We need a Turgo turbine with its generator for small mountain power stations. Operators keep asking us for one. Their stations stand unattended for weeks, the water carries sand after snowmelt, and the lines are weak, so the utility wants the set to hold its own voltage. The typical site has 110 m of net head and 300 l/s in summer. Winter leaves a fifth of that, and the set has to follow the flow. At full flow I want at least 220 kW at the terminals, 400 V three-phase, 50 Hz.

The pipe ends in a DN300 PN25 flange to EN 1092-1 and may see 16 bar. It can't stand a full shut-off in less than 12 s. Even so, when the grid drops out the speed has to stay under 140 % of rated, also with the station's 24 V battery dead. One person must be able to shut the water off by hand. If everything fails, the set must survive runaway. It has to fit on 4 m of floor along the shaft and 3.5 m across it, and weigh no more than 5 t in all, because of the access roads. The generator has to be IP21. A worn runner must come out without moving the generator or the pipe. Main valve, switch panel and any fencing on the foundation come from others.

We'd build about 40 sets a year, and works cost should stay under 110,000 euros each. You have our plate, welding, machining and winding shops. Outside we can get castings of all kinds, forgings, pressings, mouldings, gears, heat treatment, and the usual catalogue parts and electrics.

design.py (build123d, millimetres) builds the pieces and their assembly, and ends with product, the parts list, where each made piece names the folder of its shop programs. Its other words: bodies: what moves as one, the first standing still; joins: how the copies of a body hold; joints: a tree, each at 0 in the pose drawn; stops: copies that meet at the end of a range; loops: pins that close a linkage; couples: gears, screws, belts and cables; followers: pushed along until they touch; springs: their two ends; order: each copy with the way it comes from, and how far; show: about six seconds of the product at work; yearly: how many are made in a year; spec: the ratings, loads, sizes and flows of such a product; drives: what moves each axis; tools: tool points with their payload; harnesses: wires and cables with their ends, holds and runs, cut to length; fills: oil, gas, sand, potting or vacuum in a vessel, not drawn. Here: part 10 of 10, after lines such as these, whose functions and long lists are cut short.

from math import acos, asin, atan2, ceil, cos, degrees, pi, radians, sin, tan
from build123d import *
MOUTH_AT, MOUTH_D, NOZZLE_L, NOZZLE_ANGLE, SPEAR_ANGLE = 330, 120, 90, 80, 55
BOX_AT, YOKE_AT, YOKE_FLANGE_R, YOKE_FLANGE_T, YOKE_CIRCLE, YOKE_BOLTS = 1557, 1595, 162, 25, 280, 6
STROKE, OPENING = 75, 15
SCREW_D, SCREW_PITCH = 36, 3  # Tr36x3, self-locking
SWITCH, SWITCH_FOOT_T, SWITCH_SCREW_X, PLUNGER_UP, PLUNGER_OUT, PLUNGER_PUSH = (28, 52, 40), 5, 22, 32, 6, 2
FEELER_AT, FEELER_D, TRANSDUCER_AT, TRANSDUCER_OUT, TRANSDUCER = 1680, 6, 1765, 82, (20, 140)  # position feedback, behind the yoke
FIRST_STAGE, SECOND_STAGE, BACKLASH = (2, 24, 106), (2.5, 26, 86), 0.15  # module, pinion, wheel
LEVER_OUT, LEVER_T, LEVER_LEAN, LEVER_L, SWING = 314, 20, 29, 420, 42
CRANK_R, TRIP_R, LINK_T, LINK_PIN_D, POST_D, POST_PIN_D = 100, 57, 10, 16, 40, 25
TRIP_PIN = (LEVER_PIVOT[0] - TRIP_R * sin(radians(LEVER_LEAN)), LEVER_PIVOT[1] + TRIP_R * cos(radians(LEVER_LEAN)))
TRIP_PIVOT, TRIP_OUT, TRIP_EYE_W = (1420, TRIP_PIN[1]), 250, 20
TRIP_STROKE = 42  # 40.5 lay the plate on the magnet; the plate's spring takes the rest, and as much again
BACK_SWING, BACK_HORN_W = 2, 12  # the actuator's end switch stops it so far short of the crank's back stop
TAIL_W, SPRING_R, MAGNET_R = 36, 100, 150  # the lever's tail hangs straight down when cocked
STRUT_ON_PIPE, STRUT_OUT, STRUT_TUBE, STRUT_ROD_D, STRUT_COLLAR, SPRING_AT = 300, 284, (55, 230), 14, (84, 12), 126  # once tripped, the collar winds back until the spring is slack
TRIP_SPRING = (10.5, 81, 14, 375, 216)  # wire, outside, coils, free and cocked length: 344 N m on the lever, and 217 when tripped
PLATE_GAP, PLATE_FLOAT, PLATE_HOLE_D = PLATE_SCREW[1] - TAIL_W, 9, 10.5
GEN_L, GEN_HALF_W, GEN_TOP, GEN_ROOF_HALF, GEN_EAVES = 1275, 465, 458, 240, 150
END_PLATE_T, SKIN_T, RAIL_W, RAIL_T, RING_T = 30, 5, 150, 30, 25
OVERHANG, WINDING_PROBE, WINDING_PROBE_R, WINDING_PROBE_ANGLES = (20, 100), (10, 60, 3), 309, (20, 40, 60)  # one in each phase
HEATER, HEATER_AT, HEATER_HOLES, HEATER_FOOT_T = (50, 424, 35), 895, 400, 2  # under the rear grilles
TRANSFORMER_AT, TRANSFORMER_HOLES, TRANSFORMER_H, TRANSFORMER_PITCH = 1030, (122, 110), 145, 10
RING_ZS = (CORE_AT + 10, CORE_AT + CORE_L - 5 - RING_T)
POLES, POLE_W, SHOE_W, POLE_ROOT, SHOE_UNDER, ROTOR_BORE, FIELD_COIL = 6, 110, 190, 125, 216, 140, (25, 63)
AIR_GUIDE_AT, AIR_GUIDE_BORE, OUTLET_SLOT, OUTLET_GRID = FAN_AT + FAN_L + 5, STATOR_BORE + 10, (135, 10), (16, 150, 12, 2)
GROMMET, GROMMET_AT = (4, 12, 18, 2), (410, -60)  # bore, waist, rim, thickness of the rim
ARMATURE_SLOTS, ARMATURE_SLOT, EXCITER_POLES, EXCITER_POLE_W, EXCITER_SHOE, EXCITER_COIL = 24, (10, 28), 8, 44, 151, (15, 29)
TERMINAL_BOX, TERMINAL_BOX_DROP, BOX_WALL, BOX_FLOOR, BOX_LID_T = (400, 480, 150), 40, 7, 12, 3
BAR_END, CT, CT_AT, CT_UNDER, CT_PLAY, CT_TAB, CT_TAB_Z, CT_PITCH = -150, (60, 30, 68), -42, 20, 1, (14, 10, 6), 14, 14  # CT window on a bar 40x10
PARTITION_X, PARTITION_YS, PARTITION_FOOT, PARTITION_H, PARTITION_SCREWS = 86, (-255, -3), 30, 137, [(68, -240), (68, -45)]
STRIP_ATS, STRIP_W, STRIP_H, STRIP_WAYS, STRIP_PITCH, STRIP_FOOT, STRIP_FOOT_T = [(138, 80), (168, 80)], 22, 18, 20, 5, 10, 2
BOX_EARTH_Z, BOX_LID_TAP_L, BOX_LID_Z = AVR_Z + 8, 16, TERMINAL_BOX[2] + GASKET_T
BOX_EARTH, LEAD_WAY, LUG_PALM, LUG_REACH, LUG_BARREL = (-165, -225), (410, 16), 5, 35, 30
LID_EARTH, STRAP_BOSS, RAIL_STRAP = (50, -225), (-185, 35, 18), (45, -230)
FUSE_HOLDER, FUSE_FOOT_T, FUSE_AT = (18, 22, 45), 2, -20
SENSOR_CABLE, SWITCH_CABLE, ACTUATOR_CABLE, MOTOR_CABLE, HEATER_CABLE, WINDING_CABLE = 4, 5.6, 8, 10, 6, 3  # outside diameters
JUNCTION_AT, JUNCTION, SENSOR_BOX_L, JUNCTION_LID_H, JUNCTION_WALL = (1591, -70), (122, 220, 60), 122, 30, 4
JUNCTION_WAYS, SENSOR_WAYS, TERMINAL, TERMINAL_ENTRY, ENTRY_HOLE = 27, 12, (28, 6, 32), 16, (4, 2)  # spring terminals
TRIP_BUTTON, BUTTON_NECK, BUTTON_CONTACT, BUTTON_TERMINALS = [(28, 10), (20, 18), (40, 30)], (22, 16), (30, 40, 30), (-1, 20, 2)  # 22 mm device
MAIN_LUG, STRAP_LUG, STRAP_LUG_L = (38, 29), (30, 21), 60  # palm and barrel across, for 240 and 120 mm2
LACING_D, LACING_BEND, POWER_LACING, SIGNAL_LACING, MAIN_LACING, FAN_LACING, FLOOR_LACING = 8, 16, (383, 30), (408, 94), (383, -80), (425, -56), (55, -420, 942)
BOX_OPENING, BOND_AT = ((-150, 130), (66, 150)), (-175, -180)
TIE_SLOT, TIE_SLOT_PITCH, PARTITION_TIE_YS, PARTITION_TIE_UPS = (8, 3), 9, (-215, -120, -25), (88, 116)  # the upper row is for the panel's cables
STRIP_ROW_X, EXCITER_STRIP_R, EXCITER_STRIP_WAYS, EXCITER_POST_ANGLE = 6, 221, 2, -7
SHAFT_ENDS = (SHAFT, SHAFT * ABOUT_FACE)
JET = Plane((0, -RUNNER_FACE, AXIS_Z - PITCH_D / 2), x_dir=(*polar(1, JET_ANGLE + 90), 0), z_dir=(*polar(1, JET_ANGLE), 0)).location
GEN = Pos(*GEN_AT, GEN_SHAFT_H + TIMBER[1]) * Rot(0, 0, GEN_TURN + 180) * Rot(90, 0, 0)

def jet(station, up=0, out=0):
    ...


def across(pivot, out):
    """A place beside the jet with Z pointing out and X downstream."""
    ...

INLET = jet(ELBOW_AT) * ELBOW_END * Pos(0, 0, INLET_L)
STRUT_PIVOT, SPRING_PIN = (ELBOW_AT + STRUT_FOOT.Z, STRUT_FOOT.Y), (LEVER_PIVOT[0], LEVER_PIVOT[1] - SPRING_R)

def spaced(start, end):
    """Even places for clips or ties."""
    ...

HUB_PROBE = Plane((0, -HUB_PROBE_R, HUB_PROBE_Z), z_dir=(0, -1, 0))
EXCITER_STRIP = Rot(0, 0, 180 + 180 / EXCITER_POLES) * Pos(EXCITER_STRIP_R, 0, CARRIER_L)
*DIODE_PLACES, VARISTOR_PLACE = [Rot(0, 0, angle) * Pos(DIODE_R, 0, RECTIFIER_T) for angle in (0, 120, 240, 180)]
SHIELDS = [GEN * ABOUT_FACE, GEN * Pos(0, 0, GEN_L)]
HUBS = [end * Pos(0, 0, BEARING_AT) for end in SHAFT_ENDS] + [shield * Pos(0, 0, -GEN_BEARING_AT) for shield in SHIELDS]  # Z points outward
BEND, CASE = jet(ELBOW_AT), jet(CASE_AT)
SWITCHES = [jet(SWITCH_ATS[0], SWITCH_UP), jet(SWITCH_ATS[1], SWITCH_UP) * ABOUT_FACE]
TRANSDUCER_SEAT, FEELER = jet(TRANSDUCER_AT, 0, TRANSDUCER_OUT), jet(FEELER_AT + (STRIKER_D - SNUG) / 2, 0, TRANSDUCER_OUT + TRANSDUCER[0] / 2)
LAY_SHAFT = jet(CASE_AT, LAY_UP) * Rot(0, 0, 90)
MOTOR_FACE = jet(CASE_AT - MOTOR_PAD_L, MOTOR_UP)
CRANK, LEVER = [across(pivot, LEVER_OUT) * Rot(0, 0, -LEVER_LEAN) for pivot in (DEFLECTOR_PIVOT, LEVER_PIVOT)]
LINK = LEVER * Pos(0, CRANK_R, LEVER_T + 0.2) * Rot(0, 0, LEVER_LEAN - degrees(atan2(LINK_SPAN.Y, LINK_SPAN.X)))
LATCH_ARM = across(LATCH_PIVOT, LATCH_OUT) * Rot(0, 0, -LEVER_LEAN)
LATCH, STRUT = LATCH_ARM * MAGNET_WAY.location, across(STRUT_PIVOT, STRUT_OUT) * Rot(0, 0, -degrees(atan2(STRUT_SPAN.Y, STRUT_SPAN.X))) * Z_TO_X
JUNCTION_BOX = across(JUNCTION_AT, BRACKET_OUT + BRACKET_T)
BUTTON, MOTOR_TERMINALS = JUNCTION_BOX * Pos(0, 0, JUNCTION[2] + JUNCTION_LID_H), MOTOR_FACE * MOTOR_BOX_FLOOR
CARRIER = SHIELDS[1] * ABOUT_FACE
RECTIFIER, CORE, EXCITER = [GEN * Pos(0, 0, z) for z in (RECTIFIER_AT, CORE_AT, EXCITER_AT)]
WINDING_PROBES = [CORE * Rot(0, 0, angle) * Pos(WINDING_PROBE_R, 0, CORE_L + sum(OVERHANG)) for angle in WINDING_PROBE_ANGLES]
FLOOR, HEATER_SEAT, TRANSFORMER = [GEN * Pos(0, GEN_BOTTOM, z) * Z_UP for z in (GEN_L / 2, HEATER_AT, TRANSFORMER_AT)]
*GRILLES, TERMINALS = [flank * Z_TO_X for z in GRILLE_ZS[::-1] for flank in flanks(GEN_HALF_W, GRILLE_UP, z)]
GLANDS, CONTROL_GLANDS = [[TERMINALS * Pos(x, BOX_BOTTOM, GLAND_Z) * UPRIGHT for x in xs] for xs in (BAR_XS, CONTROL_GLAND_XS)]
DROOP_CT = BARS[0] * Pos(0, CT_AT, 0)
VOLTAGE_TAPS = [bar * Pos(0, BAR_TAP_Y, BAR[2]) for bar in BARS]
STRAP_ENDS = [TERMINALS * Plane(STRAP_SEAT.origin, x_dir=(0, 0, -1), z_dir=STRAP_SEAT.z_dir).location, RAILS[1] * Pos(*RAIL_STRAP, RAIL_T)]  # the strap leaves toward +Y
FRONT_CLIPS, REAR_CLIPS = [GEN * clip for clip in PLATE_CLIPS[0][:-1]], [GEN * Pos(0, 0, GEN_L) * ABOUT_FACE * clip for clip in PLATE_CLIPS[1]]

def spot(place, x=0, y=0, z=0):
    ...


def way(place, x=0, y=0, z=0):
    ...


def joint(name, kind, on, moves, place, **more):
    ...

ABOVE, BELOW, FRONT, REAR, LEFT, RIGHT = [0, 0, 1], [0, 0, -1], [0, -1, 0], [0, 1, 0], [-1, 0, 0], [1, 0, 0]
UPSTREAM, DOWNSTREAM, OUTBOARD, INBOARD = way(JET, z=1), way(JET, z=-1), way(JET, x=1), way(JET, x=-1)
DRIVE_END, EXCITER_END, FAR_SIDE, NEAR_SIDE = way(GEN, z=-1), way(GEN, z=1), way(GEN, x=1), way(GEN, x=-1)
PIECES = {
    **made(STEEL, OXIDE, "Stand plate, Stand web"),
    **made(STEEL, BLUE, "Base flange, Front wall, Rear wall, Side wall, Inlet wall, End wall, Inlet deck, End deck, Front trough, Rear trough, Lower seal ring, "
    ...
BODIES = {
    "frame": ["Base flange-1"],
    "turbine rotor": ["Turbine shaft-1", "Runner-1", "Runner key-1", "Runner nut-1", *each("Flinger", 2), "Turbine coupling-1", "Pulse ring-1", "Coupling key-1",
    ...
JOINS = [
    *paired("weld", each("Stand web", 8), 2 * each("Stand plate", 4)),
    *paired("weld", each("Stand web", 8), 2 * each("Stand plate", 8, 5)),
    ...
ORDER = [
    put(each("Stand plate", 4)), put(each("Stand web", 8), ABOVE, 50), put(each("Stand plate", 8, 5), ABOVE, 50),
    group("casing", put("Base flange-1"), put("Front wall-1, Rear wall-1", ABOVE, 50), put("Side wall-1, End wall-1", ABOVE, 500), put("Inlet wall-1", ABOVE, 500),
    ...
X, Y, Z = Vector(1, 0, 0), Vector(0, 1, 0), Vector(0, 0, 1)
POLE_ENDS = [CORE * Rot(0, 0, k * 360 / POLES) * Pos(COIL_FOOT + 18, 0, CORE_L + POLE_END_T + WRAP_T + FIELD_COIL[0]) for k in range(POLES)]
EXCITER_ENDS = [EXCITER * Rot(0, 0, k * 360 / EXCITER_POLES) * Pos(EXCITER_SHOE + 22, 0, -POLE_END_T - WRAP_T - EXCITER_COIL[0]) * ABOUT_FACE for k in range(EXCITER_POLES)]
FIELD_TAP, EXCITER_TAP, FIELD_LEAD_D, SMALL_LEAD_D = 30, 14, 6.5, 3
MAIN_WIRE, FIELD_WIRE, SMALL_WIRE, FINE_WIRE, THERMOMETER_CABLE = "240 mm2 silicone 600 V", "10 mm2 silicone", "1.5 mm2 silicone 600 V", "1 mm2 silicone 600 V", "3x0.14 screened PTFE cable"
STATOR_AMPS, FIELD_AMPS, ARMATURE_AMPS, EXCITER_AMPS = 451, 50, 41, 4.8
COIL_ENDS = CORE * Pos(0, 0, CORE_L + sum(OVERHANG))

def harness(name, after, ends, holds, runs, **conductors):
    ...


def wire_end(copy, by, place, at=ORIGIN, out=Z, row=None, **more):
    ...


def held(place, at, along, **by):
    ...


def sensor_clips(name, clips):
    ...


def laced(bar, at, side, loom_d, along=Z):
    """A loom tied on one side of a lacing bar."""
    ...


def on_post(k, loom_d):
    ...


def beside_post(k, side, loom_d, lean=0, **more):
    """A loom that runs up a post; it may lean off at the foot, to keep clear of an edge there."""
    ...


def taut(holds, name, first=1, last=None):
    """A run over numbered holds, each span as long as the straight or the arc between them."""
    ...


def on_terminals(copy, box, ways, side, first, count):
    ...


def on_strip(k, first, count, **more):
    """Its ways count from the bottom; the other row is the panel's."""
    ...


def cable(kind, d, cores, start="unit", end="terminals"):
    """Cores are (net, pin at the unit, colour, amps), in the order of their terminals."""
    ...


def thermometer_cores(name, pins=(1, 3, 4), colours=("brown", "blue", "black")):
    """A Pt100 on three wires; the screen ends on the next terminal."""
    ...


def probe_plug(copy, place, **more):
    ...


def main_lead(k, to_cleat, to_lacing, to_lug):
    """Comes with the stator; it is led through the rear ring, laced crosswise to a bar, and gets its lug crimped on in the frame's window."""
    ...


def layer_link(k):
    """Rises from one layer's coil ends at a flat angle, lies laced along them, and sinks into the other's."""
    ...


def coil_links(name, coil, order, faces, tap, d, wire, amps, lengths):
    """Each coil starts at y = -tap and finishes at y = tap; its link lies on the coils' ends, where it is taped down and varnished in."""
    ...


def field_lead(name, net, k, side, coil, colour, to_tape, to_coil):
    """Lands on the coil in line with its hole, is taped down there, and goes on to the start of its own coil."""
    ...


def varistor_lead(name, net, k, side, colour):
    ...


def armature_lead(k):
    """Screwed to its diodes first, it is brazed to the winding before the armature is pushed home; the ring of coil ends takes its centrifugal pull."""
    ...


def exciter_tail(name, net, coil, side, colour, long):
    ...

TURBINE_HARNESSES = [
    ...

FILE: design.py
    harness("Trip button", "Link pin-1",  # long enough to lay the lid aside
            {"terminals": on_terminals("Junction terminals-1", JUNCTION_BOX, JUNCTION_WAYS, *BUTTON_TERMINALS),
             "button": wire_end("Button contact-1", "ferrule", BUTTON, (0, BUTTON_CONTACT[1] / 2, TERMINAL[1] - JUNCTION_WALL - BUTTON_CONTACT[2]), Y, X, pitch=TERMINAL[1])}, {},
            [{"via": ["terminals", 205, spot(JUNCTION_BOX, -38, -15, 52), spot(JUNCTION_BOX, -38, 50, 60), spot(JUNCTION_BOX, -16, 72, 62), "button"], "cover": "spiral"}],
            wires=[["TRIP_CHAIN", "terminals.1", "button.1", "0.75 mm2 flex blue", 0.9], ["MAGNET", "terminals.2", "button.2", "0.75 mm2 flex blue", 0.9]]),
]

POWER_LOOM, FLOOR_LOOM, BOARD_LOOM, BAR_LOOM, PAIR_LOOM, SIGNAL_LOOM = 12, 9, 9, 7, 5, 8  # across their wires

LOOM_HOLDS = {
    **{f"partition {k}": held(TERMINALS, (PARTITION_X + BOARD_LOOM / 2, y, BOX_FLOOR + PARTITION_TIE_UPS[0]), Y, tie="Box partition-1") for k, y in enumerate(PARTITION_TIE_YS, 1)},
    "post 1": on_post(1, POWER_LOOM), "post 2": on_post(2, BAR_LOOM), "post 3": on_post(3, PAIR_LOOM), "opening": held(TERMINALS, (100, 92, 25), Z),
    **{f"side {k}": laced(f"{bar} lacing bar-1", (*POWER_LACING, z), X, POWER_LOOM) for k, (bar, z) in enumerate((("Middle", 510), ("Middle", 645), ("Rear", 790), ("Rear", 872)), 1)},
    **{f"drop {k}": laced("Floor lacing bar-1", (POWER_LACING[0], y, FLOOR_LACING[2]), -X, POWER_LOOM, -Y) for k, y in enumerate(spaced(-55, -345), 1)},
    **{f"floor {k}": laced("Floor lacing bar-1", (x, *FLOOR_LACING[1:]), Y, d, -X) for k, (x, d) in enumerate(zip(spaced(305, 95), (POWER_LOOM, FLOOR_LOOM, FLOOR_LOOM)), 1)},
    "exciter post": beside_post(5, Y, BAR_LOOM, after="@rear shield"),
}
FAN_SIDE_HOLDS = {
    **sensor_clips("clip", FRONT_CLIPS), "fan bar": laced("Fan lacing bar-1", (*FAN_LACING, 95), -X, SENSOR_CABLE), "grommet": held(GEN, (*GROMMET_AT, AIR_GUIDE_AT + SKIN_T / 2), Z, by="Grommet-1"),
    "front bar": laced("Front lacing bar-1", (*POWER_LACING, 325), X.rotate(Axis.Z, -35), SENSOR_CABLE, Z.rotate(Axis.X, -20).rotate(Axis.Z, -35)), "post": beside_post(4, X, SENSOR_CABLE, 22),
}
SIGNAL_HOLDS = {
    **sensor_clips("clip", REAR_CLIPS),
    **{f"side {k}": laced(f"{bar} lacing bar-2", (*SIGNAL_LACING, z), -Y, d) for k, (bar, z, d) in
       enumerate((("Rear", 1180, SENSOR_CABLE), ("Rear", 1050, SENSOR_CABLE), ("Rear", 920, SENSOR_CABLE), ("Rear", 790, SIGNAL_LOOM), ("Middle", 650, SIGNAL_LOOM), ("Middle", 510, SIGNAL_LOOM)), 1)},
    **{f"tape {k}": held(COIL_ENDS * Rot(0, 0, angle), (WINDING_PROBE_R + 11, 0, d / 2), -Y, by="tape", on="Stator winding-1") for k, (angle, d) in enumerate(((44, WINDING_CABLE), (24, PAIR_LOOM)), 1)},
    "post": beside_post(4, -X, SIGNAL_LOOM, 26),
}

EXCITATION = harness(
    "Excitation and heater", "Droop screw-1",
    {**{ref: {"board": "Regulator board-1", "ref": ref} for ref in ("J1", "J2", "J3", "J4", "J5", "J6")},
     "panel": on_strip(1, 1, 4), "heater supply": on_strip(1, 18, 3),
     **{f"fuse {phase}": wire_end(f"Voltage fuse-{k}", "ferrule", VOLTAGE_TAPS[k], (0, FUSE_AT, FUSE_HOLDER[2])) for k, phase in enumerate("VW", 1)},
     "droop": wire_end("Droop transformer-1", "ferrule", DROOP_CT, (0, 0, CT[2] - CT_UNDER), Z, X, pitch=CT_PITCH),
     "transformer": wire_end("Excitation transformer-1", "ferrule", TRANSFORMER, (0, 0, TRANSFORMER_H), Z, X, pitch=TRANSFORMER_PITCH),
     "heater": wire_end("Space heater-1", "lead", HEATER_SEAT, (180, 0, HEATER[2] - 8), X),
     "exciter": wire_end("Exciter terminals-1", "ferrule", CARRIER * EXCITER_STRIP, (STRIP_ROW_X, 0, STRIP_H), Z, Y, pitch=STRIP_PITCH, after="@rear shield")},
    LOOM_HOLDS,
    [*[[ref, long, "partition 1"] for ref, long in (("J6", 100), ("J3", 105), ("J4", 115), ("J5", 130))],
     {"via": [*taut(LOOM_HOLDS, "partition"), 78, "post 1"], "cover": "ties"}, ["partition 3", 110, "panel"], ["J1", 102, "post 1"], ["J2", 120, "post 1"],
     ["post 1", 105, spot(TERMINALS, 72, 14, 118), *taut(LOOM_HOLDS, "post", 2), 100, "droop"], ["post 2", 85, "fuse W"], ["post 2", 135, "fuse V"],
     {"via": ["post 1", 105, "opening", 140, *taut(LOOM_HOLDS, "side", 1, 2), 148, spot(GEN, LEAD_WAY[0] - 6, POWER_LACING[1], RING_ZS[1] + RING_T / 2), *taut(LOOM_HOLDS, "side", 3), 128,
              *taut(LOOM_HOLDS, "drop"), 110, *taut(LOOM_HOLDS, "floor"), 205, "transformer"], "cover": "white sleeve"},
     ["opening", 160, spot(TERMINALS, 96, 104, 72), spot(TERMINALS, 114, 118, 94), "heater supply"], ["floor 1", 145, "heater"],
     {"via": ["drop 1", 218, "exciter post", 43, "exciter"], "cover": "white sleeve"}],
    wires=[["FUSED_V", "fuse V.1", "transformer.1", f"{SMALL_WIRE} black", 1.2], ["FUSED_W", "fuse W.1", "transformer.2", f"{SMALL_WIRE} grey", 1.2],
           ["N", "transformer.3", "J1.1", f"{SMALL_WIRE} yellow", 6.5], ["L", "transformer.4", "J1.2", f"{SMALL_WIRE} yellow", 6.5],
           ["SENSE_V", "transformer.5", "J4.1", f"{FINE_WIRE} violet", 0.1], ["SENSE_W", "transformer.6", "J4.2", f"{FINE_WIRE} white", 0.1],
           ["BUS", "J2.2", "exciter.1", f"{SMALL_WIRE} red", EXCITER_AMPS], ["FIELD", "J2.1", "exciter.2", f"{SMALL_WIRE} blue", EXCITER_AMPS],
           ["CT", "droop.1", "J5.1", f"{SMALL_WIRE} brown", 1], ["SENSE_V", "droop.2", "J5.2", f"{SMALL_WIRE} violet", 1],
           ["FLASH", "panel.1", "J6.1", f"{FINE_WIRE} orange", 1], ["GND", "panel.2", "J6.2", f"{FINE_WIRE} blue", 1],
           ["TRIM", "panel.3", "J3.1", f"{FINE_WIRE} white", 0.01], ["GND", "panel.4", "J3.2", f"{FINE_WIRE} blue", 0.01]],
    cables=[cable("3x0.75 silicone cable", HEATER_CABLE, [("HEATER_L", 1, "brown", 0.9), ("HEATER_N", 2, "blue", 0.9), ("PE", 3, "green-yellow", 0)], "heater", "heater supply")])

SHIELD_PLUGS = [probe_plug(f"Shield probe-{k}", SHIELDS[k - 1] * HUB_PROBE.location, after=f"@{name} shield") for k, name in enumerate(("front", "rear"), 1)]
OVER_STRIPS = spot(TERMINALS, 124, 152, 110)

THERMOMETERS = [
    harness("Generator front thermometer", "Droop screw-1", {"unit": SHIELD_PLUGS[0], "terminals": on_strip(2, 1, 3, fitted_in_place=True)}, FAN_SIDE_HOLDS,  # stripped and crimped after threading
            [["unit", 265, spot(GEN, 15, -330, 40), *taut(FAN_SIDE_HOLDS, "clip"), 100, "fan bar", 134, "grommet", 142, "front bar", 242, spot(GEN, LEAD_WAY[0] - 5, 44, RING_ZS[0] + RING_T),
              spot(TERMINALS, 108, 134, 5), "post", 210, OVER_STRIPS, "terminals"]], cables=[cable(THERMOMETER_CABLE, SENSOR_CABLE, thermometer_cores("GEN_FRONT"))]),
    harness("Generator thermometers", "Droop screw-1",
            {"rear": SHIELD_PLUGS[1], **{phase: wire_end(f"Winding probe-{k}", "lead", WINDING_PROBES[k - 1], (0, -WINDING_PROBE[1] / 2, WINDING_PROBE[2] / 2), -Y) for k, phase in enumerate("UVW", 1)},
             **{f"{name} terminals": on_strip(2, 4 * k + 1, 3) for k, name in enumerate(("rear", *"UVW"), 1)}}, SIGNAL_HOLDS,
            [["rear", 265, spot(GEN, 15, -330, GEN_L - 40), *taut(SIGNAL_HOLDS, "clip"), 98, *taut(SIGNAL_HOLDS, "side", 1, 4)],
             ["W", 61, *taut(SIGNAL_HOLDS, "tape"), 168, "side 4"], ["V", 61, "tape 2"], ["U", 160, "side 4"],
             {"via": ["side 4", 145, spot(GEN, LEAD_WAY[0], 68, RING_ZS[1] + RING_T / 2), *taut(SIGNAL_HOLDS, "side", 5), 170, spot(TERMINALS, 72, 141, -36), spot(TERMINALS, 88, 137, 10), "post"], "cover": "ties"},
             *[["post", long, OVER_STRIPS, f"{name} terminals"] for name, long in (("rear", 205), ("U", 160), ("V", 180), ("W", 160))]],
            cables=[cable(THERMOMETER_CABLE, SENSOR_CABLE, thermometer_cores("GEN_REAR"), "rear", "rear terminals")]
            + [cable(THERMOMETER_CABLE, WINDING_CABLE, thermometer_cores(f"WINDING_{phase}", (1, 2, 3), ("white", "red", "red")), phase, f"{phase} terminals") for phase in "UVW"]),
]

EARTH_LEADS = [
    harness("Earth strap", "Earth bolt-5",
            {name: wire_end(f"Earth bolt-{k + 3}", "ring M12", STRAP_ENDS[k - 1], (0, STRAP_LUG_L, STRAP_LUG[1] / 2 + 1), Y, drawn=f"Strap lug-{k}") for k, name in enumerate(("box", "foot"), 1)}, {},
            [["box", 184, "foot"]], wires=[["PE", "box.1", "foot.1", "120 mm2 flex green-yellow"]]),
    harness("Lid earth", "Earth bolt-5",  # long enough for the lid to come off straight
            {"box": wire_end("Lid earth bolt-2", "ring M6", TERMINALS, (*BOND_AT, BOX_FLOOR), Y, Z), "lid": wire_end("Lid earth bolt-1", "ring M6", TERMINALS, (*LID_EARTH, BOX_LID_Z), -X, -Z)}, {},
            [["box", 380, spot(TERMINALS, -178, -158, 55), spot(TERMINALS, -165, -225, 120), spot(TERMINALS, -70, -250, 130), "lid"]], wires=[["PE", "box.1", "lid.1", "6 mm2 flex green-yellow"]]),
]

HARNESSES = [
    *TURBINE_HARNESSES, EXCITATION, *THERMOMETERS, *EARTH_LEADS,
    *[main_lead(k, *lengths) for k, lengths in enumerate(((179, 161, 193), (183, 210, 190), (199, 285, 190), (226, 360, 190)))], *[layer_link(k) for k in range(3)],
    exciter_tail("Exciter plus", "BUS", 1, -1, "red", 90), exciter_tail("Exciter minus", "FIELD", EXCITER_POLES, 1, "blue", 125),
    *coil_links("Exciter", "Exciter coil", range(1, EXCITER_POLES + 1), EXCITER_ENDS, EXCITER_TAP, SMALL_LEAD_D, SMALL_WIRE, EXCITER_AMPS, (112, 27)),
    *[armature_lead(k) for k in range(3)],
    varistor_lead("Varistor plus", "ROTOR+", 2, 1, "red"), varistor_lead("Varistor minus", "ROTOR-", 3, -1, "blue"),
    field_lead("Field plus", "ROTOR+", 0, 1, 2, "red", 120, 32), field_lead("Field minus", "ROTOR-", 1, -1, 1, "blue", 125, 131),
    *coil_links("Pole", "Field coil", [*range(2, POLES + 1), 1], [face * Pos(14, 0) for face in POLE_ENDS], FIELD_TAP, FIELD_LEAD_D, FIELD_WIRE, FIELD_AMPS, (136, 60)),
]

product = {
    "name": "Turgo hydro turbine generator unit",
    "yearly": 40,
    "pieces": PIECES,
    "bodies": BODIES,
    "joins": JOINS,
    "joints": [
        joint("runner", "hinge", "frame", "turbine rotor", SHAFT_ENDS[1]),
        joint("generator", "hinge", "frame", "generator rotor", HUBS[2]),
        joint("spear", "slide", "frame", "spear", jet(BOX_AT), range=[-OPENING, STROKE - OPENING]),
        joint("drive nut", "hinge", "frame", "drive nut", CASE),
        joint("handwheel", "hinge", "frame", "lay shaft", LAY_SHAFT),  # the wheel itself runs free until it is pushed in
        joint("spear motor", "hinge", "frame", "motor rotor", MOTOR_FACE),
        joint("shut switch", "slide", "frame", "shut plunger", SWITCHES[0] * Pos(0, PLUNGER_UP, SWITCH[2] / 2), range=[-4, 0]),
        joint("open switch", "slide", "frame", "open plunger", SWITCHES[1] * Pos(0, PLUNGER_UP, SWITCH[2] / 2), range=[-4, 0]),
        joint("position feeler", "slide", "frame", "feeler", TRANSDUCER_SEAT * Pos(TRANSDUCER[0] / 2, 0, 20), range=[-OPENING - 2, STROKE - OPENING + 3]),
        joint("deflector", "hinge", "frame", "deflector", CRANK, range=[-BACK_SWING, SWING], holds_by=["Trip magnet-1", "Magnet plate-1"]),
        joint("link", "hinge", "deflector", "link", CRANK * Pos(0, CRANK_R, LEVER_T + LINK_T / 2)),
        joint("lever", "hinge", "frame", "lever", LEVER),
        joint("latch", "hinge", "frame", "latch arm", LATCH_ARM),
        joint("plate float", "slide", "latch arm", "latch plate", LATCH * Pos(0, 0, -TAIL_W / 2), range=[-PLATE_FLOAT, 0]),
        joint("actuator swing", "hinge", "latch arm", "trip actuator", across(TRIP_PIVOT, TRIP_OUT)),
        joint("trip rod", "slide", "trip actuator", "trip rod", jet(*TRIP_PIN, TRIP_OUT), range=[0, TRIP_STROKE], after={"deflector": SWING}),
        joint("strut swing", "hinge", "frame", "strut", across(STRUT_PIVOT, STRUT_OUT)),
        joint("strut rod", "slide", "strut", "strut rod", STRUT * Pos(0, 0, STRUT_TUBE[1])),
    ],
    "loops": [
        {"between": ["link", "lever"], "at": spot(LINK, z=LINK_T / 2), "axis": OUTBOARD},
        {"between": ["trip rod", "lever"], "at": spot(jet(*TRIP_PIN, TRIP_OUT)), "axis": OUTBOARD},
        {"between": ["strut rod", "lever"], "at": spot(jet(*SPRING_PIN, STRUT_OUT)), "axis": OUTBOARD},
    ],
    "stops": [
        {"joint": "spear", "at": -OPENING, "between": ["Spear tip-1", "Nozzle-1"]},
        {"joint": "spear", "at": STROKE - OPENING, "between": ["Lead screw-1", "Yoke-1"]},
        {"joint": "deflector", "at": -BACK_SWING, "between": ["Deflector crank-1", "Crank stop-1"]},
        {"joint": "deflector", "at": SWING, "between": ["Deflector crank-1", "Crank stop-1"]},
        {"joint": "plate float", "at": 0, "between": ["Plate screw-1", "Latch arm-1"]},
    ],
    "couples": [
        {"follows": "drive nut", "drive": "spear", "ratio": -360 / SCREW_PITCH, "between": ["Drive nut-1", "Lead screw-1"]},
        {"follows": "handwheel", "drive": "drive nut", "ratio": -SECOND_STAGE[2] / SECOND_STAGE[1], "between": ["Lay shaft-1", "Second wheel-1"]},
        {"follows": "spear motor", "drive": "handwheel", "ratio": -FIRST_STAGE[2] / FIRST_STAGE[1], "between": ["Motor pinion-1", "First wheel-1"]},
    ],
    "followers": [
        {"joint": "shut switch", "between": ["Switch plunger-1", "Striker-1"], "toward": 1},
        {"joint": "open switch", "between": ["Switch plunger-2", "Striker-1"], "toward": 1},
        {"joint": "position feeler", "between": ["Transducer feeler-1", "Striker-2"], "toward": -1},
        {"joint": "plate float", "between": ["Magnet plate-1", "Trip magnet-1"], "toward": 1},
    ],
    "springs": [
        {"copy": "Trip spring-1", "from": ["strut", spot(STRUT, z=SPRING_AT)], "to": ["strut rod", spot(STRUT, z=SPRING_AT + TRIP_SPRING[4])]},
        {"copy": "Plate spring-1", "from": ["latch arm", spot(LATCH)], "to": ["latch plate", spot(LATCH, z=PLATE_GAP)]},
    ],
    "drives": [
        {"joint": "runner", "by": ["Nozzle-1", "Runner-1"], "rated": 2550, "peak": 4700, "speed": 6000, "brake": False},  # the jet: 267 kW at 1000 rpm
        {"joint": "spear", "by": ["Motor case-1", "Motor shaft-1"], "rated": 20000, "peak": 27000, "speed": 3.1, "brake": False},  # of 7.9 N m x 14.6, the clutch passes 54 to 70 to the self-locking lead screw
        {"joint": "trip rod", "by": ["Trip actuator-1", "Trip rod-1"], "rated": 10000, "peak": 12000, "speed": 10, "brake": True},  # cocking takes 6900 N on a lever of 50, and up to 2800 more for friction, drag and weight
    ],
    "fills": [{"in": "Gear case-1", "of": "mineral oil", "litres": 2.7}],
    "harnesses": HARNESSES,
    "order": ORDER,
    "show": [
        {"move": {"spear": STROKE - OPENING, "runner": 540, "generator": 540}, "seconds": 2},
        {"move": {"runner": 1260, "generator": 1260}, "seconds": 1.5, "steady": True},
        {"move": {"deflector": SWING, "trip rod": 0, "runner": 1440, "generator": 1440}, "seconds": 0.4, "steady": True},
        {"move": {"spear": -OPENING, "deflector": SWING, "trip rod": TRIP_STROKE, "runner": 1800, "generator": 1800}, "seconds": 1.5},
        {"move": {"trip rod": 0, "deflector": 0}, "seconds": 1},
    ],
    "spec": {
        "grams": 4300000,
        "volts": 400, "amps": 451, "hz": 50, "ka": 3.5, "watts": 250000, "watts_lost": 17000, "cooling": "IC01", "ip": "IP21", "hot": {"Space heater-1": 70},
        "mates": [["Inlet flange-1", "PCD 430", spot(INLET), way(INLET, z=1)], ["Turbine coupling-1", "PCD 250"], ["Terminal bar-1", "bar end 40"],
                  ["Terminal box-1", "gland hole M40", spot(GLANDS[0]), BELOW], ["Terminal box-1", "gland hole M20", spot(CONTROL_GLANDS[0]), BELOW],
                  ["Rectifier disc-1", "sink 20", spot(RECTIFIER * DIODE_PLACES[0]), EXCITER_END], ["Droop transformer-1", "CT window 40"]],
        "swap": {"pull": ABOVE, "grip": "Hood lug-1", "live": False, "tools": True},
        "work": [{"drive": "deflector", "by": "spring", "out": "deflector", "travel": SWING, "newtons": 140000}],
        "flows": [{"of": "water", "bar": 11, "in": spot(INLET, z=-40), "out": spot(JET, y=50, z=MOUTH_AT - 40), "open": {"spear": STROKE - OPENING}, "shut": {"spear": -OPENING}, "bore": 25}],
        "loads": [{"in": "Elbow-1", "bar": 16}, {"joint": "runner", "newton_metres": 2550}, {"joint": "generator", "newton_metres": 2550}, {"joint": "spear", "newtons": 27000},
                  {"joint": "deflector", "newton_metres": 140}],  # the water asks 10 kN of the spear, and the clutch seats it with 27 at most
    },
}
